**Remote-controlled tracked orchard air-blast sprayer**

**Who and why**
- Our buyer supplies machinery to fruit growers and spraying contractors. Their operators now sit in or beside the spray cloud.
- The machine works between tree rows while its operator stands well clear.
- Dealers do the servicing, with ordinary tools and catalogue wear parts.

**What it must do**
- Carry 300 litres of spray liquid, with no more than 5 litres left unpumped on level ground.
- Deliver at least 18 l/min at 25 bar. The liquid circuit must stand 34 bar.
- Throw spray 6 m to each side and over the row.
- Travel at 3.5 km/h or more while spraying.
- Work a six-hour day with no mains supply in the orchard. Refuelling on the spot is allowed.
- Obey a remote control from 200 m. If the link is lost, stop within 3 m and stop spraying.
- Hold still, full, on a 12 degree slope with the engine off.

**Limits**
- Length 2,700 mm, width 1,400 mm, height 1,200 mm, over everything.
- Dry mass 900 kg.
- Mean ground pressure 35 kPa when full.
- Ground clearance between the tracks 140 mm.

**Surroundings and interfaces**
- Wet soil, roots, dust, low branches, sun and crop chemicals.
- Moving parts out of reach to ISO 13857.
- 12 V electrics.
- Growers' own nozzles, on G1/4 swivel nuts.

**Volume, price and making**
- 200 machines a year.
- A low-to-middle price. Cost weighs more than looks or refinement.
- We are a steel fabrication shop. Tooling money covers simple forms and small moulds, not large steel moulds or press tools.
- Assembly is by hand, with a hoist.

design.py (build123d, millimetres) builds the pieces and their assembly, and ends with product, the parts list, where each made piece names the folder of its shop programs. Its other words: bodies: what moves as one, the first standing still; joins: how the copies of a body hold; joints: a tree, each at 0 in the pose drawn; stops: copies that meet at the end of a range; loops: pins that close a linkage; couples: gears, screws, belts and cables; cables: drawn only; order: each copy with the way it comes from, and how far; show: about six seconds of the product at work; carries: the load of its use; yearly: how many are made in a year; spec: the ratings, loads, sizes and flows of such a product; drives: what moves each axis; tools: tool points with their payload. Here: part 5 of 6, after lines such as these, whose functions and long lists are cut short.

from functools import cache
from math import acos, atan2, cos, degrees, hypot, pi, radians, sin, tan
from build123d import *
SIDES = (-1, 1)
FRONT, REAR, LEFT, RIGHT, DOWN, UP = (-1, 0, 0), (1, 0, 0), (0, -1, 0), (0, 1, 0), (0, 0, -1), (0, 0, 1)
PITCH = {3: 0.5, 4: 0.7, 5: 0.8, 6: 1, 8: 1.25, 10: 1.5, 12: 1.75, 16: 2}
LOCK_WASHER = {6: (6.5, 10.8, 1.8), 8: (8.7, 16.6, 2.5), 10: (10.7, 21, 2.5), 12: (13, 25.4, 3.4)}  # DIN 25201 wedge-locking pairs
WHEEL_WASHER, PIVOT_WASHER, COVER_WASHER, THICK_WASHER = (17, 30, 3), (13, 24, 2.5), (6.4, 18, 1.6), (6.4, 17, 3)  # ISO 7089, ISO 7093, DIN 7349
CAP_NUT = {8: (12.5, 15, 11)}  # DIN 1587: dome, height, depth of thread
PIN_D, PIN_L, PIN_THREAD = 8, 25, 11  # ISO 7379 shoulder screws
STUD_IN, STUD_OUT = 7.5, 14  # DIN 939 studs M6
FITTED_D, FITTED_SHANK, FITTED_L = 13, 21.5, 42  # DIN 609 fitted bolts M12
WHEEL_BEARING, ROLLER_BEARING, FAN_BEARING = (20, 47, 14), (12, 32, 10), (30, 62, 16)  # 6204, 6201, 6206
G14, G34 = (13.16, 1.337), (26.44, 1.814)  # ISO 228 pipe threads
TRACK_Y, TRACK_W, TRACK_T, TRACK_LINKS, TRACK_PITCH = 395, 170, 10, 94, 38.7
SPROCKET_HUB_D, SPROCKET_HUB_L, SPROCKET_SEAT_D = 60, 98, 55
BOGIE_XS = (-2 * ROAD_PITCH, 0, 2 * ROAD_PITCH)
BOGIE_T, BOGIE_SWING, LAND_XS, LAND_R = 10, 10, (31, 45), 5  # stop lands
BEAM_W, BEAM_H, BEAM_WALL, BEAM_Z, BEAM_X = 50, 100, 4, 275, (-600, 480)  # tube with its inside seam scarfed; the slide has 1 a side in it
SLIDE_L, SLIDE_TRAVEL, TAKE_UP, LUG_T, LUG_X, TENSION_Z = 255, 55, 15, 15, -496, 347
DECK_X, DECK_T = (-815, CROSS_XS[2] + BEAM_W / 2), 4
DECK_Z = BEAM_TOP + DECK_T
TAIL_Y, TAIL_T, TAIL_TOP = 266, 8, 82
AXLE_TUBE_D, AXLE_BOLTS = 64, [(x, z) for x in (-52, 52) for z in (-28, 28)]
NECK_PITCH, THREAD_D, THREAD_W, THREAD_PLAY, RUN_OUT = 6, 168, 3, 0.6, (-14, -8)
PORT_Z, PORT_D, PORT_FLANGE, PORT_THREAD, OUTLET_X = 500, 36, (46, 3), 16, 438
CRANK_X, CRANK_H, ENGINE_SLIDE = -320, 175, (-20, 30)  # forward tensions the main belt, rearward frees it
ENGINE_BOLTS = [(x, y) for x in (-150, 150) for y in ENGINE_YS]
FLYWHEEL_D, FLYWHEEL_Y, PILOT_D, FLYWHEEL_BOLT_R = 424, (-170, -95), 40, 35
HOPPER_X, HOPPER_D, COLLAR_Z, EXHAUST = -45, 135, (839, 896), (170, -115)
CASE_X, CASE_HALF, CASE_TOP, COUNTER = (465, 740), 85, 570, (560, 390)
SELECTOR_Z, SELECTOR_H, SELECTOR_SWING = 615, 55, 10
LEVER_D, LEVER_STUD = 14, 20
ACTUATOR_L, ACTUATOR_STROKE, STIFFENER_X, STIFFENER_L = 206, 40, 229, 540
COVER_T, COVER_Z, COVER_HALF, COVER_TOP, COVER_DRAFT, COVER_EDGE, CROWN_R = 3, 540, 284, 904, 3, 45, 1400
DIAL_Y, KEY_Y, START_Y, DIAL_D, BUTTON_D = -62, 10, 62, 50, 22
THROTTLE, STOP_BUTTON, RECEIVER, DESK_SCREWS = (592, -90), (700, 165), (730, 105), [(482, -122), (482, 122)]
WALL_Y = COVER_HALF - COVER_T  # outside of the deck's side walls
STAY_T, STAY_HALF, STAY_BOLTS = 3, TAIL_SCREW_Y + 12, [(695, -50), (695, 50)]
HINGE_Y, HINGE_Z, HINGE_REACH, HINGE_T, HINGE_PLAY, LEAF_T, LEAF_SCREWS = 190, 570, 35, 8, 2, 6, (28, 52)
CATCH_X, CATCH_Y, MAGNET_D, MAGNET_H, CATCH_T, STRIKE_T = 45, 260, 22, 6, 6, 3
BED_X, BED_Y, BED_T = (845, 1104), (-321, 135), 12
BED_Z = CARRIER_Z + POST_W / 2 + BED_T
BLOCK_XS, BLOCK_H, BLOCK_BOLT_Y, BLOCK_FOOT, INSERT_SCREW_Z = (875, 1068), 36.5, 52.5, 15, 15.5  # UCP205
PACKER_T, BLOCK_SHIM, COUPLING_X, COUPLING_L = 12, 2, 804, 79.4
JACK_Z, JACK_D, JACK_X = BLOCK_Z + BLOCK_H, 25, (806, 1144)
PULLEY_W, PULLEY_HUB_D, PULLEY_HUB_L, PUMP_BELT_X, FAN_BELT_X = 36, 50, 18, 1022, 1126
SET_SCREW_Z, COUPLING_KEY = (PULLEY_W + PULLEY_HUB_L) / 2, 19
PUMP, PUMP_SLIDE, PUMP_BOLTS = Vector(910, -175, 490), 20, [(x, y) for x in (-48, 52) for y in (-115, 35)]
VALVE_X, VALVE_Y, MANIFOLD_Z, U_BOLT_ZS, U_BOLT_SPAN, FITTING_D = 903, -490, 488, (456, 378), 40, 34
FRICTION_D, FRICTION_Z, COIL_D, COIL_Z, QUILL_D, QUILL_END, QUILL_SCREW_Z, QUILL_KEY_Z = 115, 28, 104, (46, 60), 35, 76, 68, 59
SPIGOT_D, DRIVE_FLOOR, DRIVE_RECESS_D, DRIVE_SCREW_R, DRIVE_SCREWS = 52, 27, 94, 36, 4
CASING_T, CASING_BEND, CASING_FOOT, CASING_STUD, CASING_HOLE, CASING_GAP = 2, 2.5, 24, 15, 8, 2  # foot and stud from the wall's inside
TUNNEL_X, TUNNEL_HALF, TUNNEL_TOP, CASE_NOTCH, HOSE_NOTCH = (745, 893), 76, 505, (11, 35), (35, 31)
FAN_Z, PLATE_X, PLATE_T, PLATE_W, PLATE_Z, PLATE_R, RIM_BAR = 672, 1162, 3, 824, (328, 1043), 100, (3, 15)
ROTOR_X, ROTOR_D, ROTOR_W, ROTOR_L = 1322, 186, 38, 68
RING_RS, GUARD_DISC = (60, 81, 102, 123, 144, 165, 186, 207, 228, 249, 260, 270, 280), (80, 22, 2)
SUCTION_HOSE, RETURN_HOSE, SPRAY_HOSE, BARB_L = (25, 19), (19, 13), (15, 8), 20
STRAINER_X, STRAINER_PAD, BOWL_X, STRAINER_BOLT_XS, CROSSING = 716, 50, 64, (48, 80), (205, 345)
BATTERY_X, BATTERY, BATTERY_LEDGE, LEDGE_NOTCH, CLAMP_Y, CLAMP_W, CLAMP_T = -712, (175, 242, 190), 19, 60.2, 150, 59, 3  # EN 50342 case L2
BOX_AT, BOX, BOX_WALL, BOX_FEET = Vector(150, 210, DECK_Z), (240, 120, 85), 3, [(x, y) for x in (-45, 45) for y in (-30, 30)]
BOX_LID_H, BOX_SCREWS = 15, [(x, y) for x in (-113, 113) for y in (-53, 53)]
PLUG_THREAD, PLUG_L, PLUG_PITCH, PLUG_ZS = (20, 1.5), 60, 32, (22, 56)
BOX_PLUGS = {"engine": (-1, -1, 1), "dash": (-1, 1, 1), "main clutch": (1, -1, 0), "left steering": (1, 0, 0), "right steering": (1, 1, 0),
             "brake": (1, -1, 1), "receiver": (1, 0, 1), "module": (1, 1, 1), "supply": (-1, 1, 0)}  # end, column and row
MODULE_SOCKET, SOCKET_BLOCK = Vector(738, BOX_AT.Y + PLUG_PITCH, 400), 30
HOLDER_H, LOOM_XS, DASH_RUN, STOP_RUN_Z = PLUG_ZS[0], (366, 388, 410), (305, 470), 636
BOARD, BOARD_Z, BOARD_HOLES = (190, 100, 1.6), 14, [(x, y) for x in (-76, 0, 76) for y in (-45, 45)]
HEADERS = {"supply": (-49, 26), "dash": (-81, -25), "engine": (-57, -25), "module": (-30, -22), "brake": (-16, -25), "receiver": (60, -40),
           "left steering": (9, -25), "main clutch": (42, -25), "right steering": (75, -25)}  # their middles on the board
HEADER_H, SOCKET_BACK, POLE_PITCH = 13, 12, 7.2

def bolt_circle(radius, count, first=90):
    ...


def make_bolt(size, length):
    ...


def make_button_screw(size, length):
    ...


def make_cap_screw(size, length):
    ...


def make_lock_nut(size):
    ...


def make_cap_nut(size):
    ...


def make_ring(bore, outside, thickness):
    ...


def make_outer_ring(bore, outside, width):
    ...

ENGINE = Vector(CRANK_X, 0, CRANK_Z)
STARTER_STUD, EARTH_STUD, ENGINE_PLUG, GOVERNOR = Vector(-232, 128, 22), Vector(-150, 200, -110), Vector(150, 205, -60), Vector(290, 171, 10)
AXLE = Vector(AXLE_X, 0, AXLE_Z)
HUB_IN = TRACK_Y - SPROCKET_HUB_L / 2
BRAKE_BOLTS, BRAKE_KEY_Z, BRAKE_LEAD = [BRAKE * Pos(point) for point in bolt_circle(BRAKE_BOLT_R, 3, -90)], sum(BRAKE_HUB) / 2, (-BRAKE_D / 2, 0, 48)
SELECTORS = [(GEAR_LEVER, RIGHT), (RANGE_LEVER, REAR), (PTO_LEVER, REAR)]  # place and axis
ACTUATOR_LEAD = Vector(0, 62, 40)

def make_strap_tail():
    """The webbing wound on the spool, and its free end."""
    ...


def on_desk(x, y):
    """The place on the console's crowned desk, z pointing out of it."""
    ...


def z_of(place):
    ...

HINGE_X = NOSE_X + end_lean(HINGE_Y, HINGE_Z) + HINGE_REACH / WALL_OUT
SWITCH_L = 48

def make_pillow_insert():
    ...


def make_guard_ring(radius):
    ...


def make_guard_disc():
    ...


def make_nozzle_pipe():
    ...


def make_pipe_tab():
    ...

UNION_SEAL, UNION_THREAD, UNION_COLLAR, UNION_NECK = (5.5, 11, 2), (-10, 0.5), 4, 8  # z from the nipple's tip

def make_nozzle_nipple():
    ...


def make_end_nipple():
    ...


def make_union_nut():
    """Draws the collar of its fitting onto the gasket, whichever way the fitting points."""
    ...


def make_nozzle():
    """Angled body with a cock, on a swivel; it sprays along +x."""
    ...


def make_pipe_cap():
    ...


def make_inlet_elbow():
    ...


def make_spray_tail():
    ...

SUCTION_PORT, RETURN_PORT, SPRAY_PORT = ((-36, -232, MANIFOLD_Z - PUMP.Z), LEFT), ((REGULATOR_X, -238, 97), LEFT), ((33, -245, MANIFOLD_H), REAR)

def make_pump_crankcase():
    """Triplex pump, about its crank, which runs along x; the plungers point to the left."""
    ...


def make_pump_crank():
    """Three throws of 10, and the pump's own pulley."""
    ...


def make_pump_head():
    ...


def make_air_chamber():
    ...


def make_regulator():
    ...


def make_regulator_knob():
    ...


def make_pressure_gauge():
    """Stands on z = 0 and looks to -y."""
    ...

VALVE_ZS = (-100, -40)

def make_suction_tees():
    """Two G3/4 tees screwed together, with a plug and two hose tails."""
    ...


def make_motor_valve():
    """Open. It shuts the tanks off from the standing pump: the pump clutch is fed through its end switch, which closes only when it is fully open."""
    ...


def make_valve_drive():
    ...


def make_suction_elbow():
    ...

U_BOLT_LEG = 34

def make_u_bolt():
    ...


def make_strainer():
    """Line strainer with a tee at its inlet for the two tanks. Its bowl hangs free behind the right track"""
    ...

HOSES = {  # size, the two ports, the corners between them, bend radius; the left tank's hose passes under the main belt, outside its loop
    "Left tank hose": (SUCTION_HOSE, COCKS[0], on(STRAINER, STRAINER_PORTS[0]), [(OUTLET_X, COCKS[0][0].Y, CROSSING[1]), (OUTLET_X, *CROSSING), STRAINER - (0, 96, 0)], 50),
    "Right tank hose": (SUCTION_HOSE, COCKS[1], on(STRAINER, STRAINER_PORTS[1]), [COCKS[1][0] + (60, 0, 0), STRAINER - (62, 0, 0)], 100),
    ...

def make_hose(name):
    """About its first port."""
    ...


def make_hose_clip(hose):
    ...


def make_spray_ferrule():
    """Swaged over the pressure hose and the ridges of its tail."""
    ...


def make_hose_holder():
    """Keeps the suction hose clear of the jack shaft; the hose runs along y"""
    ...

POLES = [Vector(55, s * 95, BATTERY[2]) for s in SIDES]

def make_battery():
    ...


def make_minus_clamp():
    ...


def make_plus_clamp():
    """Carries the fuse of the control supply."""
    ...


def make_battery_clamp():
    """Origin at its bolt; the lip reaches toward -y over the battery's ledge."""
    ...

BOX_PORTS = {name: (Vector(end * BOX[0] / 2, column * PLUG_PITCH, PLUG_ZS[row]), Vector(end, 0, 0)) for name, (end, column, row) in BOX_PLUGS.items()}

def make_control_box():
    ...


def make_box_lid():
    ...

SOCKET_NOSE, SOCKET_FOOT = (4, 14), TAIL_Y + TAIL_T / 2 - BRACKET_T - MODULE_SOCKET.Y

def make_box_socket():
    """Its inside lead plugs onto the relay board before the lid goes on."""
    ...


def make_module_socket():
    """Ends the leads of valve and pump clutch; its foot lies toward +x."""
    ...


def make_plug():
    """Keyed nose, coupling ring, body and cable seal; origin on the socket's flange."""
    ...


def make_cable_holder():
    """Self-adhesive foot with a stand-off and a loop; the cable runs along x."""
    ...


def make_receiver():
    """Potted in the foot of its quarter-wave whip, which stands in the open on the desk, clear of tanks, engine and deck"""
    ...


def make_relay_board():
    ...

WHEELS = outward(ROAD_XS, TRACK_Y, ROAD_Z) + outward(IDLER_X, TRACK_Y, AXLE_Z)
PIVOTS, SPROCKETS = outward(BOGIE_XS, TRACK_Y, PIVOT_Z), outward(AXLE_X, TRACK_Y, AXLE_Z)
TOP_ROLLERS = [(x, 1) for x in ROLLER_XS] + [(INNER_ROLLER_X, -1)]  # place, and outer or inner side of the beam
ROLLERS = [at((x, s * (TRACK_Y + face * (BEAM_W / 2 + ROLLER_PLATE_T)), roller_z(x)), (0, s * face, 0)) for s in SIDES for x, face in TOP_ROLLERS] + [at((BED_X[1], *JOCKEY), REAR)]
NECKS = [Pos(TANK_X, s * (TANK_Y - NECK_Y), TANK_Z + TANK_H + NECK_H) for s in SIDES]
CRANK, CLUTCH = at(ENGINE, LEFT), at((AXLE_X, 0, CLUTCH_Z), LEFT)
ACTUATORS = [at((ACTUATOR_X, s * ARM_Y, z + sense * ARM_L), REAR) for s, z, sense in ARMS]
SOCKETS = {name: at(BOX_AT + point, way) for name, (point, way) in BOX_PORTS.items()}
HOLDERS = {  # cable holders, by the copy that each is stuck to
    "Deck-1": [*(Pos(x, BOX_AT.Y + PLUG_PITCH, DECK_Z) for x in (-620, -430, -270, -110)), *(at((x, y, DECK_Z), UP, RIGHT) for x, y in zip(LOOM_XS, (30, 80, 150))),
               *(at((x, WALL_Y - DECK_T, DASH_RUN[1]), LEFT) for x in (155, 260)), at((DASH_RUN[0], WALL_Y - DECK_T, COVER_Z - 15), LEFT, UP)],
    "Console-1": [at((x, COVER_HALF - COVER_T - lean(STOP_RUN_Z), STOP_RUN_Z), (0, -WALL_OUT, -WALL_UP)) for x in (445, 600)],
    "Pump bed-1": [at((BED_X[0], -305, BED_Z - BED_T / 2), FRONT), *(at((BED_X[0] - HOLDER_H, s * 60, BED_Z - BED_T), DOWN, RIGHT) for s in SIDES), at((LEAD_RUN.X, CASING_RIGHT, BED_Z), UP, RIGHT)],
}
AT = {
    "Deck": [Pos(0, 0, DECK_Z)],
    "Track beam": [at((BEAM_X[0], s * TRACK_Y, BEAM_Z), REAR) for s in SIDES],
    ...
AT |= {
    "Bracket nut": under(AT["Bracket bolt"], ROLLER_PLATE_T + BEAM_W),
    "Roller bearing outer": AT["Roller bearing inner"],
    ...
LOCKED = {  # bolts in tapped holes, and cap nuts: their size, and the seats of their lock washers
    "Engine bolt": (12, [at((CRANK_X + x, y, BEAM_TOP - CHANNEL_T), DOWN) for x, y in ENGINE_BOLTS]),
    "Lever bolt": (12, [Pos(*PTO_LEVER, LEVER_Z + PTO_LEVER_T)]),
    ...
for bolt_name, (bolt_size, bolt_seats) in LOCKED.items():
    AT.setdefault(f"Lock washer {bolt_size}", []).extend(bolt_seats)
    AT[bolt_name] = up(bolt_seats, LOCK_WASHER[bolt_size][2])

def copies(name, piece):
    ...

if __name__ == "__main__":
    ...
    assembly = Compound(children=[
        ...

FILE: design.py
        *copies("Guard ring 162", make_guard_ring(RING_RS[1])),  # Guard ring 162
        *copies("Guard ring 204", make_guard_ring(RING_RS[2])),  # Guard ring 204
        *copies("Guard ring 246", make_guard_ring(RING_RS[3])),  # Guard ring 246
        *copies("Guard ring 288", make_guard_ring(RING_RS[4])),  # Guard ring 288
        *copies("Guard ring 330", make_guard_ring(RING_RS[5])),  # Guard ring 330
        *copies("Guard ring 372", make_guard_ring(RING_RS[6])),  # Guard ring 372
        *copies("Guard ring 414", make_guard_ring(RING_RS[7])),  # Guard ring 414
        *copies("Guard ring 456", make_guard_ring(RING_RS[8])),  # Guard ring 456
        *copies("Guard ring 498", make_guard_ring(RING_RS[9])),  # Guard ring 498
        *copies("Guard ring 520", make_guard_ring(RING_RS[10])),  # Guard ring 520
        *copies("Guard ring 540", make_guard_ring(RING_RS[11])),  # Guard ring 540
        *copies("Guard ring 560", make_guard_ring(RING_RS[12])),  # Guard ring 560
        *copies("Guard disc", make_guard_disc()),  # Guard disc
        *copies("Guard washer", make_ring(*THICK_WASHER)),  # Guard washer
        *copies("Guard screw", make_button_screw(6, 20)),  # Guard screw
        *copies("Guard nut", make_lock_nut(6)),  # Guard nut
        *copies("Nozzle pipe", make_nozzle_pipe()),  # Nozzle pipe
        *copies("Pipe tab", make_pipe_tab()),  # Pipe tab
        *copies("Nozzle nipple", make_nozzle_nipple()),  # Nozzle nipple
        *copies("End nipple", make_end_nipple()),  # End nipple
        *copies("Inlet elbow", make_inlet_elbow()),  # Inlet elbow
        *copies("Spray tail", make_spray_tail()),  # Spray tail
        *copies("Hose nut", make_union_nut()),  # Hose nut
        *copies("Pipe cap", make_pipe_cap()),  # Pipe cap
        *copies("Pump crankcase", make_pump_crankcase()),  # Pump crankcase
        *copies("Pump crank", make_pump_crank()),  # Pump crank
        *copies("Pump head", make_pump_head()),  # Pump head
        *copies("Air chamber", make_air_chamber()),  # Air chamber
        *copies("Regulator", make_regulator()),  # Regulator
        *copies("Pressure gauge", make_pressure_gauge()),  # Pressure gauge
        *copies("Suction tees", make_suction_tees()),  # Suction tees
        *copies("Motor valve", make_motor_valve()),  # Motor valve
        *copies("Valve drive", make_valve_drive()),  # Valve drive
        *copies("Suction elbow", make_suction_elbow()),  # Suction elbow
        *copies("U bolt", make_u_bolt()),  # U bolt
        *copies("U bolt nut", make_lock_nut(6)),  # U bolt nut
        *copies("Strainer", make_strainer()),  # Strainer
        *copies("Strainer bolt", make_bolt(8, 25)),  # Strainer bolt
        *copies("Left tank hose", make_hose("Left tank hose")),  # Left tank hose
        *copies("Right tank hose", make_hose("Right tank hose")),  # Right tank hose
        *copies("Suction hose", make_hose("Suction hose")),  # Suction hose
        *copies("Pump hose", make_hose("Pump hose")),  # Pump hose
        *copies("Return hose", make_hose("Return hose")),  # Return hose
        *copies("Spray hose", make_hose("Spray hose")),  # Spray hose
        *copies("Hose holder", make_hose_holder()),  # Hose holder
        *copies("Holder screw", make_button_screw(6, 25)),  # Holder screw
        *copies("Suction clip", make_hose_clip(SUCTION_HOSE)),  # Suction clip
        *copies("Return clip", make_hose_clip(RETURN_HOSE)),  # Return clip
        *copies("Spray ferrule", make_spray_ferrule()),  # Spray ferrule
        *copies("Battery", make_battery()),  # Battery
        *copies("Minus clamp", make_minus_clamp()),  # Minus clamp
        *copies("Plus clamp", make_plus_clamp()),  # Plus clamp
        *copies("Battery clamp", make_battery_clamp()),  # Battery clamp
        *copies("Control box", make_control_box()),  # Control box
        *copies("Box lid", make_box_lid()),  # Box lid
        *copies("Box screw", make_cap_screw(4, 25)),  # Box screw
        *copies("Foot screw", make_cap_screw(5, 12)),  # Foot screw
        *copies("Box socket", make_box_socket()),  # Box socket
        *copies("Supply socket", make_box_socket()),  # Supply socket
        *copies("Module socket", make_module_socket()),  # Module socket
        *copies("Socket screw", make_cap_screw(5, 16)),  # Socket screw
        *copies("Plug", make_plug()),  # Plug
        *copies("Supply plug", make_plug()),  # Supply plug
        *copies("Relay board", make_relay_board()),  # Relay board
        *copies("Board screw", make_cap_screw(3, 8)),  # Board screw
        *copies("Receiver", make_receiver()),  # Receiver
        *copies("Cable holder", make_cable_holder()),  # Cable holder
        *copies("Bracket nut", make_lock_nut(8)),  # Bracket nut
        *copies("Roller bearing outer", make_outer_ring(*ROLLER_BEARING)),  # Roller bearing outer
        *copies("Outrigger bolt", make_bolt(10, 70)),  # Outrigger bolt
        *copies("Shelf nut", make_lock_nut(10)),  # Shelf nut
        *copies("Strap tail", make_strap_tail()),  # Strap tail
        *copies("Console washer", make_ring(*COVER_WASHER)),  # Console washer
        *copies("Stud washer", make_ring(*THICK_WASHER)),  # Stud washer
        *copies("Console nut", make_lock_nut(6)),  # Console nut
        *copies("Leaf screw", make_button_screw(6, 12)),  # Leaf screw
        *copies("Desk nut", make_lock_nut(6)),  # Desk nut
        *copies("Hitch nut", make_lock_nut(12)),  # Hitch nut
        *copies("Pillow insert", make_pillow_insert()),  # Pillow insert
        *copies("Plate nut", make_lock_nut(8)),  # Plate nut
        *copies("Fan bearing outer", make_outer_ring(*FAN_BEARING)),  # Fan bearing outer
        *copies("Deflector nut", make_lock_nut(6)),  # Deflector nut
        *copies("Union seal", make_ring(*UNION_SEAL)),  # Union seal
        *copies("Nozzle", make_nozzle()),  # Nozzle
        *copies("Nozzle nut", make_union_nut()),  # Nozzle nut
        *copies("Regulator knob", make_regulator_knob()),  # Regulator knob
        *copies("Holder nut", make_lock_nut(6)),  # Holder nut
        *copies("Clamp bolt", make_bolt(8, 20)),  # Clamp bolt
        *copies("Clamp nut", make_lock_nut(8)),  # Clamp nut
        *copies("Lock washer 12", make_ring(*LOCK_WASHER[12])),  # Lock washer 12
        *copies("Engine bolt", make_bolt(12, 35)),  # Engine bolt
        *copies("Lever bolt", make_bolt(12, 25)),  # Lever bolt
        *copies("Lock washer 10", make_ring(*LOCK_WASHER[10])),  # Lock washer 10
        *copies("Flywheel bolt", make_bolt(10, 35)),  # Flywheel bolt
        *copies("Axle bolt", make_bolt(10, 25)),  # Axle bolt
        *copies("Block bolt", make_bolt(10, 40)),  # Block bolt
        *copies("Pump bolt", make_bolt(10, 30)),  # Pump bolt
        *copies("Housing bolt", make_button_screw(10, 25)),  # Housing bolt
        *copies("End bolt", make_bolt(10, 25)),  # End bolt
        *copies("Lock washer 8", make_ring(*LOCK_WASHER[8])),  # Lock washer 8
        *copies("Stay bolt", make_bolt(8, 16)),  # Stay bolt
        *copies("Rod bolt", make_bolt(8, 20)),  # Rod bolt
        *copies("Rod screw", make_button_screw(8, 16)),  # Rod screw
        *copies("Duct nut", make_cap_nut(8)),  # Duct nut
        *copies("Lock washer 6", make_ring(*LOCK_WASHER[6])),  # Lock washer 6
        *copies("Blade screw", make_cap_screw(6, 40)),  # Blade screw
    ])


# ---------------------------------------------------------------- the pieces

def thread(male, size, start, way, length):
    diameter, pitch = size if isinstance(size, tuple) else (size, PITCH[size])
    return {"male": male, "d": diameter, "pitch": pitch, "from": Vector(start), "to": Vector(start) + Vector(way) * length}


def coupling(male):
    return thread(male, PLUG_THREAD, (0, 0, SOCKET_NOSE[0]), UP, SOCKET_NOSE[1] - SOCKET_NOSE[0])


def made(material, finish, *names):
    return {name: {"folder": name.lower().replace(" ", "_"), "material": material, "finish": finish} for name in names}


def standard(name, *names, finish="zinc steel"):
    return {each: {"bought": name, "finish": finish} for each in names}


def bought(name, material, finish, grams, *threads):
    return {"bought": name, "material": material, "finish": finish, "grams": grams} | ({"threads": list(threads)} if threads else {})


S235, STAINLESS = "mild steel S235", "stainless steel 304"
BLACK, RED, GREY = "#1d1e21 paint", "#d0121a paint", "#3a3d42 paint"
DIESEL = "single-cylinder hopper-cooled diesel engine 20.6 kW 2200 rpm with 12 V starter, alternator, run solenoid and senders"
GEARBOX = "crawler transaxle gearbox 3+1 x 2 with main clutch, steering clutches, brakes, brake stub and rear take-off"
TRIPLEX = "triplex plunger pump 30 x 20, 32 L/min, 3.4 MPa, with pulley, air chamber, regulator and gauge"
LINEAR = "linear actuator 12 V 8 A, 750 N, 40 mm stroke, 50 mm/s (35 at full load), self-locking lead screw, end switches, potentiometer, forks"
SPRING_BRAKE = "spring-applied brake size 14, 80 N m, released by 12 V 50 W, IP65, with hand release"
MAGNET_CLUTCH = "shaft-mounted electromagnetic clutch 12 V 32 W, 45 N m, bore 25, open without power, with sealed bearings, suppressor diode and keyed plug"
SWIVEL_NOZZLE, SWIVEL_TAILS = "hollow-cone spray nozzle with swivel nut G1/4, cock, anti-drip check and 1.5 ceramic tip", "swage hose tail 8 with swivel nut G1/4"
VALVE, LASHING, PILLOW = "motor ball valve G3/4 12 V 5 W, closes without power, with 5 A end switch", "ratchet lashing strap 32 mm, polyester webbing with two hooks", "pillow block ball bearing UCP205"
M22 = (BUTTON_D, 1.5)

PIECES = {
    **made(S235, BLACK, "Deck", "Track beam", "Bracket sleeve", "Outrigger sleeve", "Cross member", "Tail plate", "Bogie hanger", "Tension lug", "Actuator post", "Hinge post", "Bogie arm", "Pivot tube", "Wheel hub", "Idler slide", "Slide head",
           "Idler arm", "Sprocket hub", "Roller bracket", "Roller fork", "Shelf tray", "Shelf bearer", "Shelf arm", "Shelf post", "Outrigger", "Shelf foot", "Strap stud", "Console stay",
           "Hinge leaf", "Battery clamp", "Roller", "Hanger gusset", "Deck stiffener", "Magnet lug", "Hood strike", "Engine bearer", "Push lug", "Strainer bracket",
           "Belt guard band", "Belt guard front", "Clutch guard", "Coupling guard", "Belt pan"),
    **made("galvanised steel DX51D", "galvanised steel", "Heat shield", "Hitch shim", "Block shim"),

    **made(S235, RED, "Hitch lug", "Carrier front", "Carrier cross", "Carrier arm", "Upright", "Bearing bridge", "Pump bed", "Jockey post", "Valve bracket", "Bracket eye", "Back plate", "Plate rim", "Duct",
           "Outlet flange", "Inlet flange", "Outlet ring", "Outlet bar", "Upper rod", "Lower rod", "Upright sleeve", "Guard filler"),
    **made("structural steel S355", BLACK, "Take off lever"),
    **made("alloy steel 42CrMo4", BLACK, "Gear lever"),
    **made("alloy steel 42CrMo4", "zinc steel", "Range lever"),
    **made(S235, "zinc steel", "Roller spacer", "Block packer", "End plate", "Guard spoke", "Guard disc", *(f"Guard ring {2 * r}" for r in RING_RS)),
    **made("steel C45", "zinc steel", "Wheel axle", "Pivot pin", "Jack shaft", "Fan shaft"),
    **made("wear steel 450 HB", GREY, "Sprocket disc"),
    **made("steel DC01", RED, "Deflector"),
    **made("cast iron", GREY, "Road wheel", "Idler wheel", "Engine pulley", "Pump drive pulley", "Fan drive pulley", "Fan pulley", "Jockey pulley"),
    **made("cast iron", RED, "Fan housing"),
    **made(STAINLESS, "stainless steel", "Nozzle pipe", "Pipe tab", "Nozzle nipple", "End nipple"),
    **made("aluminium 6061-T6", "aluminium", "Fan hub"),
    **made("PA6-GF30", "#e6e3d8 plastic", "Fan blade"),
    **made("HDPE", "#f5b800 plastic", "Left tank", "Right tank"),
    **made("PP", "#2346c8 plastic", "Lid"),
    **made("ASA", "#dc141c plastic", "Hood", "Console"),
    **made("FR4", "green plastic", "Relay board"),
    **standard("ISO4017 M16x200", "Tension screw"),
    **standard("ISO4017 M12x60", "Roller bolt"),
    **standard("ISO4017 M12x80", "Push screw"),
    **standard("ISO4017 M12x35", "Engine bolt"),
    **standard("ISO4017 M12x25", "Lever bolt"),
    **standard("ISO4017 M10x70", "Outrigger bolt"),
    **standard("ISO4017 M10x40", "Block bolt"),
    **standard("ISO4017 M10x35", "Flywheel bolt"),
    **standard("ISO4017 M10x30", "Pump bolt"),
    **standard("ISO4017 M10x25", "Shelf bolt", "Axle bolt", "End bolt"),
    **standard("ISO4017 M8x70", "Bracket bolt"),
    **standard("ISO4017 M8x25", "Strainer bolt"),
    **standard("ISO4017 M8x20", "Rod bolt", "Clamp bolt"),
    **standard("ISO4017 M8x16", "Stay bolt"),
    **standard("ISO7380 M10x25", "Housing bolt"),
    **standard("ISO7380 M8x55", "Plate screw", finish="blackened steel"),
    **standard("ISO7380 M6x25", "Holder screw"),
    **standard("ISO7380 M6x20", "Guard screw"),
    **standard("ISO7380 M6x16", "Console screw", "Shield screw"),
    **standard("ISO7380 M6x12", "Leaf screw", "Desk screw", "Deflector screw"),
    **standard("ISO4762 M8x80", "Brake screw"),
    **standard("ISO4762 M6x40", "Blade screw"),
    **standard("ISO4762 M6x35", "Pulley screw"),
    **standard("ISO4762 M5x16", "Socket screw"),
    **standard("ISO4762 M5x12", "Foot screw"),
    **standard("ISO4762 M4x25", "Box screw"),
    **standard("ISO4762 M3x8", "Board screw"),
    **standard("ISO4026 M8x10", "Set screw"),
    **standard("ISO4026 M6x6", "Insert screw"),
    **standard("ISO7040 M16", "Wheel nut", "Sprocket nut"),
    **standard("ISO7040 M12", "Pivot nut", "Roller nut", "Hitch nut"),
    **standard("ISO7040 M10", "Outrigger nut", "Shelf nut"),
    **standard("ISO7040 M8", "Bracket nut", "Plate nut", "Clamp nut", "Throttle nut"),
    **standard("ISO7040 M6", "Console nut", "Desk nut", "Deflector nut", "Guard nut", "U bolt nut", "Holder nut", "Pin nut", "Shield nut", "Casing nut"),
    **standard("ISO4035 M16", "Thrust nut"),
    **standard("ISO4035 M12", "Push nut"),
    **standard("ISO4035 M6", "Hinge nut"),
    **standard("ISO7089 M16", "Wheel washer"),
    **standard("ISO7089 M12", "Pivot washer"),
    **{f"{name} bearing {ring}": bought(f"sealed ball bearing {number}-2RS C3, greased for life", "bearing steel 100Cr6", "steel", grams)
       for name, number, weights in (("Wheel", 6204, (32, 74)), ("Roller", 6201, (11, 26)), ("Fan", 6206, (60, 140))) for ring, grams in zip(("inner", "outer"), weights)},
    "Hitch bolt": bought(f"fitted bolt DIN 609, shank {FITTED_D} x {FITTED_L}, grade 8.8", "steel", "zinc steel", 58, thread(True, 12, (0, 0, -FITTED_SHANK), DOWN, FITTED_L - FITTED_SHANK)),
    "Rod screw": bought("button head screw ISO 7380, 8 x 16, with thread lock coating DIN 267-27", "steel", "zinc steel", 9, thread(True, 8, (0, 0, 0), DOWN, 16)),
    "Casing stud": bought(f"stud DIN 939, 6 x {STUD_OUT}, with thread lock coating DIN 267-27 on its short end", "steel", "zinc steel", 4, thread(True, 6, (0, 0, 0), DOWN, STUD_IN), thread(True, 6, (0, 0, STUD_OUT), DOWN, STUD_OUT - CASING_T)),
    "Duct nut": bought("domed cap nut DIN 1587, thread 8", "steel", "zinc steel", 10, thread(False, 8, (0, 0, 0), UP, CAP_NUT[8][2])),
    "Pillow block": bought(PILLOW, "cast iron", "#2c5a46 paint", 610),
    "Pillow insert": bought(PILLOW, "bearing steel 100Cr6", "steel", 190, thread(False, 6, (0, 17, INSERT_SCREW_Z), LEFT, 4.5)),
    "Pivot bush": bought("flanged sintered bronze bush 20 x 25 x 25", "sintered bronze", "bronze", 36),
    "Sprocket key": bought("parallel key DIN 6885 A 10 x 8 x 90", "steel C45", "steel", 55),
    "Fan drive key": bought("parallel key DIN 6885 A 8 x 7 x 45", "steel C45", "steel", 19),
    **{name: bought("parallel key DIN 6885 A 8 x 7 x 25", "steel C45", "steel", 10) for name in ("Jack key", "Fan key", "Brake key")},
    **{f"Lock washer {size}": bought(f"wedge lock washer pair DIN 25201 for M{size}", "steel", "zinc steel", grams) for size, grams in zip(LOCK_WASHER, (1, 3, 4, 9))},
    "Sprocket washer": bought("large washer ISO 7093 for M16", "steel", "zinc steel", 41),
    **{name: bought(f"large washer ISO 7093 for M6, on the {cover}", "steel", "zinc steel", 3) for name, cover in (("Console washer", "console"), ("Leaf washer", "hood"), ("Casing washer", "drive guards"))},
    **{name: bought(f"thick washer DIN 7349 for M6, on the {name.split()[0].lower()}", "steel", "zinc steel", 5) for name in ("Guard washer", "Stud washer")},
    **{name: bought(f"shoulder screw ISO 7379 8 x {length:.0f} for the {name.split()[0].lower()}", "steel", "zinc steel", 12, thread(True, 6, (0, 0, -length), DOWN, PIN_THREAD))
       for name, length in (("Post pin", PIN_L), ("Arm pin", PIN_L), ("Hinge pin", HINGE_T + HINGE_PLAY))},
    "Torque pin": bought(f"shoulder screw ISO 7379 8 x {PIN_L} for the torque stop", "steel", "zinc steel", 12, thread(True, 6, (0, 0, -PIN_L), DOWN, PIN_THREAD)),
    "Track": bought(f"steel-cored rubber track belt {TRACK_W} x {TRACK_PITCH} x {TRACK_LINKS}", "rubber", "#2a2826 rubber", 30000),
    "Main belt": bought("banded cogged V-belt 3/BX95", "rubber", "black rubber", 1850),
    "Pump belt": bought("banded cogged V-belt 2/AX34", "rubber", "black rubber", 280),
    "Fan belt": bought("banded cogged V-belt 2/XPA 932", "rubber", "black rubber", 300),
    "Chain coupling": bought("roller chain coupling 4016, bores 25", "steel C45", "blackened steel", 1100, *(thread(False, 8, (PULLEY_HUB_D / 2, 0, s * COUPLING_KEY), FRONT, 9) for s in SIDES)),
    "Pump clutch rotor": bought(MAGNET_CLUTCH, "steel", "zinc steel", 1200, thread(False, 8, (PULLEY_HUB_D / 2, 0, QUILL_SCREW_Z), FRONT, 9)),
    "Pump clutch hub": bought(MAGNET_CLUTCH, "steel", "zinc steel", 950, *(thread(False, 6, (x, y, PULLEY_W / 2), UP, FRICTION_Z - PULLEY_W / 2) for x, y in bolt_circle(DRIVE_SCREW_R, DRIVE_SCREWS, 45))),
    "Pump clutch coil": bought(MAGNET_CLUTCH, "steel", "blackened steel", 850),
    "Engine": bought(DIESEL, "cast iron", GREY, 140000, *(thread(False, 12, (x, y, -CRANK_H), UP, 28) for x, y in ENGINE_BOLTS)),
    "Crankshaft": bought(DIESEL, "cast iron", "#8c1518 paint", 50000, *(thread(False, 10, (x, y, -FLYWHEEL_Y[0]), DOWN, 25) for x, y in bolt_circle(FLYWHEEL_BOLT_R, 3))),
    "Water float": bought(DIESEL, "brass", "#5a2a50 plastic", 40),
    "Transaxle": bought(GEARBOX, "cast iron", GREY, 45000, *(thread(False, 10, (x, s * (TAIL_Y - TAIL_T / 2), z), (0, -s, 0), 14) for s in SIDES for x, z in AXLE_BOLTS),
                        *(thread(False, 8, Vector(x, y, CASE_TOP) - AXLE, DOWN, 16) for x, y in STAY_BOLTS), *(thread(False, 8, place.position - AXLE, LEFT, 16) for place in BRAKE_BOLTS)),
    "Safety brake": bought(SPRING_BRAKE, "steel", "zinc steel", 7800),
    "Brake rotor": bought(SPRING_BRAKE, "steel", "steel", 600),
    "Steam collar": bought(f"silicone hose {HOPPER_D} bore", "silicone", "black rubber", 120),
    "Clutch pulley": bought(GEARBOX, "cast iron", BLACK, 14000),
    "Clutch cap": bought(GEARBOX, "steel", RED, 80),
    "Countershaft": bought(GEARBOX, "steel", "steel", 4000),
    "Half shaft": bought(GEARBOX, "steel", "steel", 7500, thread(True, 16, (0, 0, HUB_IN + SPROCKET_HUB_L - 1), UP, 32)),
    "Take off shaft": bought(GEARBOX, "steel", "steel", 1300),
    "Selector": bought(GEARBOX, "steel", "steel", 140, thread(False, 12, (0, 0, SELECTOR_H), DOWN, LEVER_STUD + 3)),
    "Control arm": bought(GEARBOX, "steel", "zinc steel", 380),
    "Ball knob": bought("ball knob DIN 319 C 40, tapped 10", "bakelite", "black plastic", 42, thread(False, 10, (0, 0, 0), UP, 23)),
    "Actuator": bought(LINEAR, "aluminium", "aluminium", 1000),
    "Actuator rod": bought(LINEAR, STAINLESS, "chrome", 180),
    "Pump crankcase": bought(TRIPLEX, "aluminium A380", RED, 3400, *(thread(False, 10, (x, y, BED_Z - PUMP.Z), UP, 22) for x, y in PUMP_BOLTS)),
    "Pump crank": bought(TRIPLEX, "ductile iron", BLACK, 3500),
    "Pump head": bought(TRIPLEX, "brass", "brass", 3300, thread(True, G14, SPRAY_PORT[0], FRONT, 12)),
    "Air chamber": bought(TRIPLEX, STAINLESS, "stainless steel", 420),
    "Regulator": bought(TRIPLEX, "brass", "chrome", 250),
    "Regulator knob": bought(TRIPLEX, "PP", "black plastic", 20),
    "Pressure gauge": bought(TRIPLEX, STAINLESS, "chrome", 110),
    "Nozzle": bought(SWIVEL_NOZZLE, "brass", "chrome", 85),
    **{name: bought(kind, "brass", "chrome", 17, thread(False, G14, (0, 0, UNION_THREAD[0]), UP, UNION_THREAD[1] - UNION_THREAD[0]))
       for name, kind in (("Nozzle nut", SWIVEL_NOZZLE), ("Hose nut", SWIVEL_TAILS), ("Pipe cap", "pipe cap G1/4"))},
    "Inlet elbow": bought(SWIVEL_TAILS, "brass", "chrome", 35),
    "Spray tail": bought(SWIVEL_TAILS, "brass", "chrome", 11),
    "Spray ferrule": bought("swage ferrule for hose 8 x 15", STAINLESS, "stainless steel", 9),
    "Suction tees": bought("double tee G3/4 with plug and hose tails", STAINLESS, "stainless steel", 480, thread(True, G34, (0, 0, VALVE_ZS[1]), DOWN, 12)),
    "Motor valve": bought(VALVE, "brass", "brass", 240, thread(False, G34, (0, 0, VALVE_ZS[1]), DOWN, 14), thread(False, G34, (0, 0, VALVE_ZS[0]), UP, 14)),
    "Valve drive": bought(VALVE, "ABS", "#2b9be0 plastic", 130),
    "Suction elbow": bought("elbow hose tail G3/4 x 19", STAINLESS, "stainless steel", 220, thread(True, G34, (0, 0, VALVE_ZS[0]), UP, 12)),
    "U bolt": bought("U-bolt 6 for 34 pipe", "steel", "zinc steel", 29, *(thread(True, 6, (-U_BOLT_LEG, s * U_BOLT_SPAN / 2, 0), REAR, 20) for s in SIDES)),
    "Strainer": bought("line strainer 50 mesh with inlet tee, tails 19", "PP", "black plastic", 300, *(thread(False, 8, (x, -STRAINER_PAD, 0), RIGHT, 20) for x in STRAINER_BOLT_XS)),
    "Drain cock": bought("flanged drain cock G3/4", "PP", "white plastic", 25, thread(True, G34, (0, 0, 0), DOWN, PORT_THREAD)),
    "Tank outlet": bought("swivelling angle ball cock G3/4 with non-return flap and hose tail 19", "PP", "black plastic", 70, thread(True, G34, (0, 0, 0), DOWN, PORT_THREAD)),
    "Tank boss": bought("spin-weld tank boss G3/4", "HDPE", "#3c4256 plastic", 9, thread(False, G34, (0, 0, PORT_FLANGE[1]), DOWN, PORT_THREAD)),
    "Port gasket": bought("flat gasket 27 x 40 x 2", "rubber FKM", "black rubber", 3),
    "Union seal": bought("flat gasket 5.5 x 11 x 2", "rubber FKM", "black rubber", 0.2),
    "Lid seal": bought("closed-cell foam gasket 130 x 161 x 6", "foam", "black rubber", 8),
    "Breather": bought("snap-in breather, pressure and vacuum relief valve 5 mbar", "rubber FKM", "#2346c8 rubber", 3),
    "Filler basket": bought("filler basket 119 x 150", "PP", "white plastic", 115),
    **{name: bought(f"{kind} {name.lower()} {hose[0][1]} x {hose[0][0]}, {bar} bar", "rubber NBR", "#f2a31b plastic" if hose[0] == SPRAY_HOSE else "#e01a16 plastic", grams)
       for (name, hose), kind, bar, grams in zip(HOSES.items(), 3 * ["wire-spiral"] + 3 * ["braided"], (10, 10, 10, 10, 10, 60), (290, 80, 300, 18, 65, 55))},
    **{f"{name} clip": bought(f"worm-drive hose clip {hose[0]}", STAINLESS, "stainless steel", 10) for name, hose in (("Suction", SUCTION_HOSE), ("Return", RETURN_HOSE))},
    "Hose holder": bought("P-clip DIN 3016 25 x 15", STAINLESS, "stainless steel", 15),
    "Strap": bought(LASHING, "fabric", "#f26a10 plastic", 70),
    "Strap hook": bought(LASHING, "steel", "black paint", 48),
    "Ratchet": bought(LASHING, "steel", "black paint", 480),
    "Strap tail": bought(LASHING, "fabric", "#f26a10 plastic", 20),
    "Seam trim": bought("rubber edge trim, T-section 40", "rubber EPDM", "black rubber", 240),
    "Hood magnet": bought("rubber-coated pot magnet 22 x 6 with stud, 50 N", "steel", "black rubber", 12, thread(True, 4, (0, 0, 0), DOWN, CATCH_T)),
    "Console stud": bought("bonding stud 6 x 20 with flat head 23", STAINLESS, "stainless steel", 8, thread(True, 6, (0, 0, 0), DOWN, 20)),
    "Dial": bought("coolant thermometer 12 V, 2 inch", "ABS", "black plastic", 120, thread(True, (DIAL_D - 2, 2), (0, 0, 0), DOWN, 30)),
    "Dial nut": bought("ring nut for 2 inch instrument", "ABS", "black plastic", 10, thread(False, (DIAL_D - 2, 2), (0, 0, 0), UP, 10)),
    "Key switch": bought("key switch 22 mm 12 V 20 A", "zinc", "black plastic", 70, thread(True, M22, (0, 0, 0), DOWN, 15)),
    "Start button": bought("push button 22 mm 12 V 20 A", "PA6", "#0aa878 plastic", 45, thread(True, M22, (0, 0, 0), DOWN, 15)),
    "Stop button": bought("latching emergency stop button 22 mm, NC, 12 V 16 A", "PA6", "#b00c0c plastic", 55, thread(True, M22, (0, 0, 0), DOWN, 15)),
    "Switch nut": bought("panel nut 22 x 1.5", "PA6", "black plastic", 2, thread(False, M22, (0, 0, 0), UP, 5)),
    "Hand throttle": bought("hand throttle lever with friction disc", "PA6", "black plastic", 110, thread(True, 8, (0, 0, 0), DOWN, 16)),
    "Battery": bought("lead-acid starter battery 12 V 60 Ah, case L2", "PP", "black plastic", 15000),
    "Minus clamp": bought("battery terminal clamp, minus", "brass", "zinc steel", 90),
    "Plus clamp": bought("insulated battery terminal clamp, plus, with 40 A fuse", "brass", "red plastic", 120),
    "Control box": bought("sealed enclosure 240 x 120 x 100, IP65: base", "ABS", "light grey plastic", 300, *(thread(False, 4, (x, y, BOX[2]), DOWN, 14) for x, y in BOX_SCREWS),
                          *(thread(False, 3, (x, y, BOARD_Z), DOWN, 9) for x, y in BOARD_HOLES), *(thread(False, 5, (x, y, 0), UP, 9) for x, y in BOX_FEET),
                          *(thread(False, PLUG_THREAD, point, -way, BOX_WALL) for point, way in BOX_PORTS.values())),
    "Box lid": bought("sealed enclosure 240 x 120 x 100, IP65: lid", "ABS", "light grey plastic", 120),
    "Lead grommet": bought("cable grommet 5 x 8 for 2 sheet", "rubber EPDM", "black rubber", 1),
    "Cable holder": bought("self-adhesive stand-off cable holder 10", "PA6", "black plastic", 2),
    "Receiver": bought("radio receiver 433 MHz 5 V with whip aerial, serial output, 500 m, fail-safe, IP67", "ASA", "black plastic", 90, thread(True, M22, (0, 0, 0), DOWN, 15)),
    **{name: bought(f"keyed and coded panel socket {poles}, IP68, with inside lead", "PA6", "black plastic", 25, thread(True, PLUG_THREAD, (0, 0, 0), DOWN, SOCKET_BACK), coupling(True))
       for name, poles in (("Box socket", "7 x 15 A"), ("Supply socket", "2 x 45 A"))},
    "Module socket": bought("keyed surface socket 7 x 15 A, IP68", "PA6", "black plastic", 30, thread(False, 5, (SOCKET_FOOT, 0, -SOCKET_BLOCK / 2), FRONT, 12), coupling(True)),
    "Plug": bought("keyed and coded plug 7 x 15 A, IP68, with gland for cables of 4 to 8", "PA6", "black plastic", 22, coupling(False)),
    "Supply plug": bought("keyed plug 2 x 45 A, IP68, with a seal for each wire", "PA6", "black plastic", 26, coupling(False)),
}

PIECES["Slide head"]["threads"] = [thread(False, 16, (0, TENSION_Z - BEAM_Z, LUG_T / 2), DOWN, LUG_T)]


# ---------------------------------------------------------------- bodies, joints and drives

def every(*names):
    return [f"{name}-{k + 1}" for name in names for k in range(len(AT[name]))]


def share(k, count, *names):
    """The copies that belong to the k-th of count like sub-assemblies."""
    return [copy for name in names for copy in every(name)[k * len(AT[name]) // count:(k + 1) * len(AT[name]) // count]]


def place_of(copy):
    name, _, number = copy.rpartition("-")
    return AT[name][int(number) - 1]


def standing_at(name, places):
    return [copy for copy in every(name) if any(place_of(copy) is place for place in places)]


def locked(bolt):
    """The lock washers of a kind of bolt, and then its copies."""
    size, seats = LOCKED[bolt]
    return standing_at(f"Lock washer {size}", seats) + every(bolt)


def holders(*hosts):
    return standing_at("Cable holder", [place for host in hosts for place in HOLDERS[host]])


BODIES, JOINTS, COUPLES, STOPS, LOOPS, DRIVES = {"frame": ["Deck-1"]}, [], [], [], [], []


def joint(name, parent, moving, point, axis, kind="hinge", **more):
    BODIES[name] = moving
    JOINTS.append({"name": name, "type": kind, "on": parent, "moves": name, "at": Vector(point), "axis": axis, **more})


def twin_wheel(k):
    tyres = share(k, len(WHEELS) - 2, "Road wheel") or share(k - len(WHEELS) + 2, 2, "Idler wheel")
    return tyres + share(k, len(WHEELS), "Wheel axle", "Wheel bearing inner", "Wheel washer", "Wheel nut")


def idle_roller(k):
    return [every("Roller", "Jockey pulley")[k]] + share(k, len(ROLLERS), "Roller bearing outer")


for i, side in enumerate(("left", "right")):
    sprocket, track, idler = f"{side} sprocket", f"Track-{i + 1}", len(WHEELS) - 2 + i
    on_track = [sprocket]
    joint(sprocket, "frame", share(i, 2, "Sprocket disc", "Sprocket hub", "Sprocket key", "Sprocket washer", "Sprocket nut", "Half shaft"), SPROCKETS[i].position, RIGHT)
    COUPLES.append({"follows": sprocket, "drive": "countershaft", "ratio": -14 / 44, "between": [f"Half shaft-{i + 1}", "Countershaft-1"], "unit": True})
    for b in range(len(BOGIE_XS)):
        bogie, n = f"{side} bogie {b + 1}", len(BOGIE_XS) * i + b
        hubs = [copy for k in (2 * n, 2 * n + 1) for copy in share(k, len(WHEELS), "Wheel hub", "Wheel bearing outer")]
        joint(bogie, "frame", share(n, len(PIVOTS), "Bogie arm", "Pivot tube", "Pivot bush") + hubs, PIVOTS[n].position, RIGHT, range=[-BOGIE_SWING, BOGIE_SWING], holds_by="load")
        STOPS += [{"joint": bogie, "at": s * BOGIE_SWING, "between": share(n, len(PIVOTS), "Bogie arm", "Bogie hanger")} for s in SIDES]
        for w in range(2):
            joint(f"{side} road wheel {2 * b + w + 1}", bogie, twin_wheel(2 * n + w), WHEELS[2 * n + w].position, RIGHT)
            on_track.append(JOINTS[-1]["name"])
    joint(f"{side} tension screw", "frame", share(i, 2, "Tension screw", "Thrust nut"), AT["Tension lug"][i].position, REAR, range=[-360 * SLIDE_TRAVEL / PITCH[16], 360 * TAKE_UP / PITCH[16]])
    joint(f"{side} idler slide", "frame", share(i, 2, "Idler slide", "Slide head", "Idler arm") + share(idler, len(WHEELS), "Wheel hub", "Wheel bearing outer"), AT["Idler slide"][i].position, REAR, "slide", range=[-TAKE_UP, SLIDE_TRAVEL])
    COUPLES.append({"follows": f"{side} idler slide", "drive": f"{side} tension screw", "ratio": -PITCH[16] / 360, "between": share(i, 2, "Slide head", "Tension screw")})
    STOPS.append({"joint": f"{side} idler slide", "at": SLIDE_TRAVEL, "between": share(i, 2, "Slide head", "Track beam")})
    joint(f"{side} idler", f"{side} idler slide", twin_wheel(idler), WHEELS[idler].position, RIGHT)
    on_track.append(f"{side} idler")
    for r in range(len(TOP_ROLLERS)):
        n = len(TOP_ROLLERS) * i + r
        joint(f"{side} top roller {r + 1}", "frame", idle_roller(n), ROLLERS[n].position, RIGHT)
        on_track.append(JOINTS[-1]["name"])
    for before, after in zip(on_track, on_track[1:-2]):
        COUPLES.append({"follows": after, "drive": before, "between": [BODIES[after][0], BODIES[before][1]], "belt": track})
    for carrier in on_track[-2:]:
        COUPLES.append({"follows": carrier, "drive": sprocket, "between": [BODIES[carrier][0], BODIES[sprocket][0]], "belt": track})
    joint(f"{side} lid", "frame", share(i, 2, "Lid", "Lid seal", "Breather"), NECKS[i].position, UP, "screw", pitch=NECK_PITCH, range=[0, 1440], comes_out=True)

joint("fan", "frame", every("Fan pulley", "Fan shaft", "Fan bearing inner", "Fan key", "End plate", "Fan hub", "Fan blade") + locked("End bolt") + locked("Blade screw"), (ROTOR_X, 0, FAN_Z), REAR)
joint("take-off", "frame", every("Take off shaft", "Chain coupling", "Jack shaft", "Jack key", "Fan drive key", "Set screw", "Pillow insert", "Insert screw", "Pump drive pulley", "Fan drive pulley",
                                 "Pump clutch rotor", "Pump clutch hub") + locked("Pulley screw"), (COUPLING_X, 0, JACK_Z), REAR)
joint("jockey", "frame", idle_roller(len(ROLLERS) - 1), ROLLERS[-1].position, REAR)
joint("pump", "frame", every("Pump crank"), PUMP, REAR)
joint("clutch", "frame", every("Clutch pulley", "Clutch cap"), CLUTCH.position, RIGHT)
# The safety brake acts behind the clutch and the change gears: 80 N m here is 2.9 kN at the tracks, which holds 1100 kg on 15 degrees.
joint("countershaft", "frame", every("Countershaft", "Brake key", "Brake rotor"), AT["Countershaft"][0].position, RIGHT)
joint("crank", "frame", every("Crankshaft", "Engine pulley") + locked("Flywheel bolt"), ENGINE, RIGHT)
COUPLES += [
    {"follows": "clutch", "drive": "crank", "between": ["Clutch pulley-1", "Engine pulley-1"], "belt": "Main belt-1"},
    {"follows": "countershaft", "drive": "clutch", "ratio": -15 / 52, "between": ["Countershaft-1", "Clutch pulley-1"], "unit": True},
    {"follows": "take-off", "drive": "clutch", "ratio": -26 / 30, "between": ["Take off shaft-1", "Clutch pulley-1"], "unit": True},
    {"follows": "pump", "drive": "take-off", "between": ["Pump crank-1", "Pump drive pulley-1"], "belt": "Pump belt-1"},
    {"follows": "fan", "drive": "take-off", "between": ["Fan pulley-1", "Fan drive pulley-1"], "belt": "Fan belt-1"},
    {"follows": "jockey", "drive": "take-off", "between": ["Jockey pulley-1", "Fan drive pulley-1"], "belt": "Fan belt-1", "crossed": True},
]
DRIVES.append({"joint": "crank", "by": ["Engine-1", "Crankshaft-1"], "rated": 89, "peak": 100, "speed": 13200})

# Drawn in, an actuator lets its clutch drive; half way out the clutch is open, and right out a steering arm brakes its track.
for k, name in enumerate(("left steering", "right steering", "main clutch")):
    eye = ACTUATORS[k].position
    joint(f"{name} arm", "frame", share(k, 3, "Control arm", "Arm pin") + share(k + 3, 6, "Pin nut"), AT["Control arm"][k].position, RIGHT)
    joint(f"{name} actuator", "frame", share(k, 3, "Actuator"), eye, RIGHT)
    joint(name, f"{name} actuator", share(k, 3, "Actuator rod"), eye, REAR, "slide", range=[-ACTUATOR_STROKE / 2, ACTUATOR_STROKE / 2])
    LOOPS.append({"between": [name, f"{name} arm"], "at": eye + (ACTUATOR_L, 0, 0), "axis": RIGHT})
    DRIVES.append({"joint": name, "by": share(k, 3, "Actuator", "Actuator rod"), "rated": 750, "peak": 900, "speed": 50, "brake": True})  # the brake is its self-locking screw

for k, (name, handle) in enumerate((("gear lever", ["Gear lever-1", "Ball knob-1"]), ("range lever", ["Range lever-1", "Ball knob-2"]), ("take-off lever", ["Take off lever-1", *locked("Lever bolt")]))):
    detent = [f"Selector-{k + 1}", "Transaxle-1"]
    joint(name, "frame", detent[:1] + handle, AT["Selector"][k].position, SELECTORS[k][1], range=[-SELECTOR_SWING, SELECTOR_SWING], holds_by=detent)
    STOPS += [{"joint": name, "at": s * SELECTOR_SWING, "between": detent} for s in SIDES]

# Two magnets keep the hood shut; open, it lies past centre on the horns of the hinge posts.
joint("hood", "frame", every("Hood", "Hinge leaf", "Leaf washer", "Leaf screw", "Hinge pin", "Hinge nut", "Hood strike"), (HINGE_X, 0, HINGE_Z), LEFT, range=[0, 90 + COVER_DRAFT], holds_by=["Hood magnet-1", "Hood strike-1"])
STOPS += [{"joint": "hood", "at": 0, "between": ["Hood strike-1", "Hood magnet-1"]}, {"joint": "hood", "at": 90 + COVER_DRAFT, "between": ["Hood-1", "Hinge post-1"]}]


def joined(how, first, *others):
    """Each copy of the more numerous piece is joined to its own copy of the other."""
    pairs = [(every(first), every(other)) for other in others]
    return [[a[k * len(a) // count], b[k * len(b) // count], how] for a, b in pairs for count in [max(len(a), len(b))] for k in range(count)]


def all_joined(how, first, *others):
    return [[a, b, how] for a in every(first) for b in every(*others)]


RINGS = [f"Guard ring {2 * r}" for r in RING_RS]
HOSE_TAILS = ["Tank outlet-1", "Strainer-1", "Tank outlet-2", "Strainer-1", "Strainer-1", "Suction elbow-1", "Suction tees-1", "Pump head-1", "Pump head-1", "Suction tees-1", "Spray tail-1", "Inlet elbow-1"]
HOSE_CLIPS = every("Suction clip", "Return clip", "Spray ferrule")
# Screws and studs in metal with neither lock nut nor lock washer get thread locker, and the valve's pipe threads sealant; neither is listed
JOINS = [  # MIG on the steelwork, TIG on the nozzle pipe, resistance welds on the guard, spin welds on the tanks
    *all_joined("weld", "Cross member", "Track beam", "Deck"), *joined("weld", "Track beam", "Bracket sleeve", "Outrigger sleeve", "Bogie hanger", "Hanger gusset", "Tension lug", "Roller fork"),
    *joined("weld", "Bogie hanger", "Hanger gusset"), *joined("weld", "Deck", "Actuator post", "Hinge post", "Deck stiffener", "Magnet lug", "Engine bearer", "Push lug"),
    *([bearer, member, "weld"] for bearer in every("Engine bearer") for member in every("Cross member")[:2]), ["Strainer bracket-1", "Tail plate-2", "weld"],
    *([tail, "Cross member-3", "weld"] for tail in every("Tail plate")),
    *joined("weld", "Bogie arm", "Pivot tube"),
    *([hub, arm, "weld"] for hub, arm in zip(every("Wheel hub"), sorted(2 * every("Bogie arm")) + every("Idler arm"))),
    *joined("weld", "Slide head", "Idler slide", "Idler arm"), *joined("weld", "Sprocket hub", "Sprocket disc"),
    *joined("weld", "Shelf tray", "Shelf bearer", "Shelf arm", "Strap stud"), *joined("weld", "Shelf bearer", "Shelf arm", "Shelf post"), *joined("weld", "Shelf post", "Outrigger"),
    *([foot, tube, "weld"] for foot, tube in zip(every("Shelf foot"), (tube for pair in zip(every("Outrigger"), every("Shelf arm")) for tube in pair))),
    *joined("weld", "Carrier front", "Hitch lug", "Carrier arm", "Pump bed", "Valve bracket"), *joined("weld", "Carrier arm", "Carrier cross", "Upright"), ["Valve bracket-1", "Carrier arm-1", "weld"],
    *joined("weld", "Pump bed", "Carrier cross", "Jockey post", "Guard filler"), *joined("weld", "Valve bracket", "Bracket eye"), *joined("weld", "Upright", "Bearing bridge", "Upright sleeve"),
    *joined("weld", "Back plate", "Plate rim"), *joined("weld", "Duct", "Outlet flange", "Inlet flange", "Outlet ring"),
    *joined("weld", "Outlet flange", "Outlet bar"), *all_joined("weld", "Outlet bar", "Outlet ring"),
    *joined("weld", "Belt guard front", "Belt guard band", "Clutch guard"), *joined("press", "Clutch guard", "Lead grommet"),
    *joined("weld", "Nozzle pipe", "Pipe tab", "Nozzle nipple", "End nipple"), *all_joined("weld", "Guard spoke", "Guard disc", *RINGS),
    *joined("press", "Pivot tube", "Pivot bush"), *joined("press", "Wheel axle", "Wheel bearing inner"),
    *([idle_roller(k)[0], ring, "press"] for k in range(len(ROLLERS)) for ring in idle_roller(k)[1:]),
    *joined("press", "Fan shaft", "Fan bearing inner"), *joined("press", "Engine", "Steam collar"),
    *([boss, tank, "weld"] for boss, tank in zip(every("Tank boss"), 2 * every("Left tank", "Right tank"))),
    *joined("clamp", "Battery", "Plus clamp", "Minus clamp"), *joined("press", "Lid", "Lid seal"), *joined("snap", "Breather", "Lid"),
    *joined("glue", "Console", "Seam trim", "Console stud"), *joined("glue", "Hood", "Hood strike"),
    *([host, holder, "glue"] for host in HOLDERS for holder in holders(host)),
    *([basket, tank, "rests"] for basket, tank in zip(every("Filler basket"), every("Left tank", "Right tank"))),
    *([end, every(*HOSES)[k // 2], "crimp" if "ferrule" in end else how] for how, ends in (("press", HOSE_TAILS), ("clamp", HOSE_CLIPS)) for k, end in enumerate(ends)),
]


# ---------------------------------------------------------------- wiring

def cable(diameter, colour, *corners):
    """Straight runs on the frame, with bends of four diameters' radius."""
    points = [Vector(p) for p in corners]
    ways = [(b - a).normalized() for a, b in zip(points, points[1:])]
    through = [(points[0], ways[0])]
    for corner, before, after in zip(points[1:], ways, ways[1:]):
        reach = 4 * diameter * tan(radians(before.get_angle(after) / 2))
        through += [(corner - before * reach, before), (corner + after * reach, after)]
    return {"d": diameter, "finish": f"{colour} plastic", "through": [["frame", *point] for point in through + [(points[-1], ways[-1])]]}


def from_plug(name, x, aside=0):
    """From the seal of a plug on the control box straight out, as far as x."""
    start = (SOCKETS[name] * Pos(aside, 0, PLUG_L)).position
    return start, Vector(x, start.Y, start.Z)


def to_header(name, run, height, aside=0):
    """From the back of a socket into the control box, over at that height, and down onto its header on the board."""
    start, knee = ((SOCKETS[name] * Pos(0, 0, -SOCKET_BACK - depth)).position + (0, aside, 0) for depth in (0, run))
    x, y = HEADERS[name]
    over, header = (BOX_AT + (x, y + aside, z) for z in (height, BOARD_Z + BOARD[2] + HEADER_H))
    riser = [(knee.X, knee.Y, over.Z)] if BOX_PLUGS[name][2] == 0 else []
    return start, knee, *riser, over, header


def into(point, way, lead):
    return Vector(point) - Vector(way) * lead, point


def behind(place, lead, aside=0):
    return into((place * Pos(aside, 0, -SWITCH_L)).position, z_of(place), lead)


MINUS, PLUS = (Vector(BATTERY_X, 0, DECK_Z) + pole for pole in POLES)
STARTER, EARTH, LOOM_Y, LOOM_Z = ENGINE + STARTER_STUD, ENGINE + EARTH_STUD, WALL_Y - DECK_T - HOLDER_H, BOX_AT.Z + HOLDER_H
FUSE = PLUS + (-18, 44, -8)
LEADS = [into((place * Pos(ACTUATOR_LEAD)).position, DOWN, 44) for place in ACTUATORS]

VALVE_RUN = Vector(BED_X[0] - HOLDER_H, -200, BED_Z - BED_T / 2)
UNDER_NOSE = [(VALVE_RUN.X, s * (TUNNEL_HALF + CASING_FOOT), BED_Z - BED_T - HOLDER_H) for s in (1, -1)]
STOP_RUN = (HOLDERS["Console-1"][0] * Pos(0, 0, HOLDER_H)).position
THROTTLE_END = (on_desk(*THROTTLE) * Pos(0, 0, -16)).position
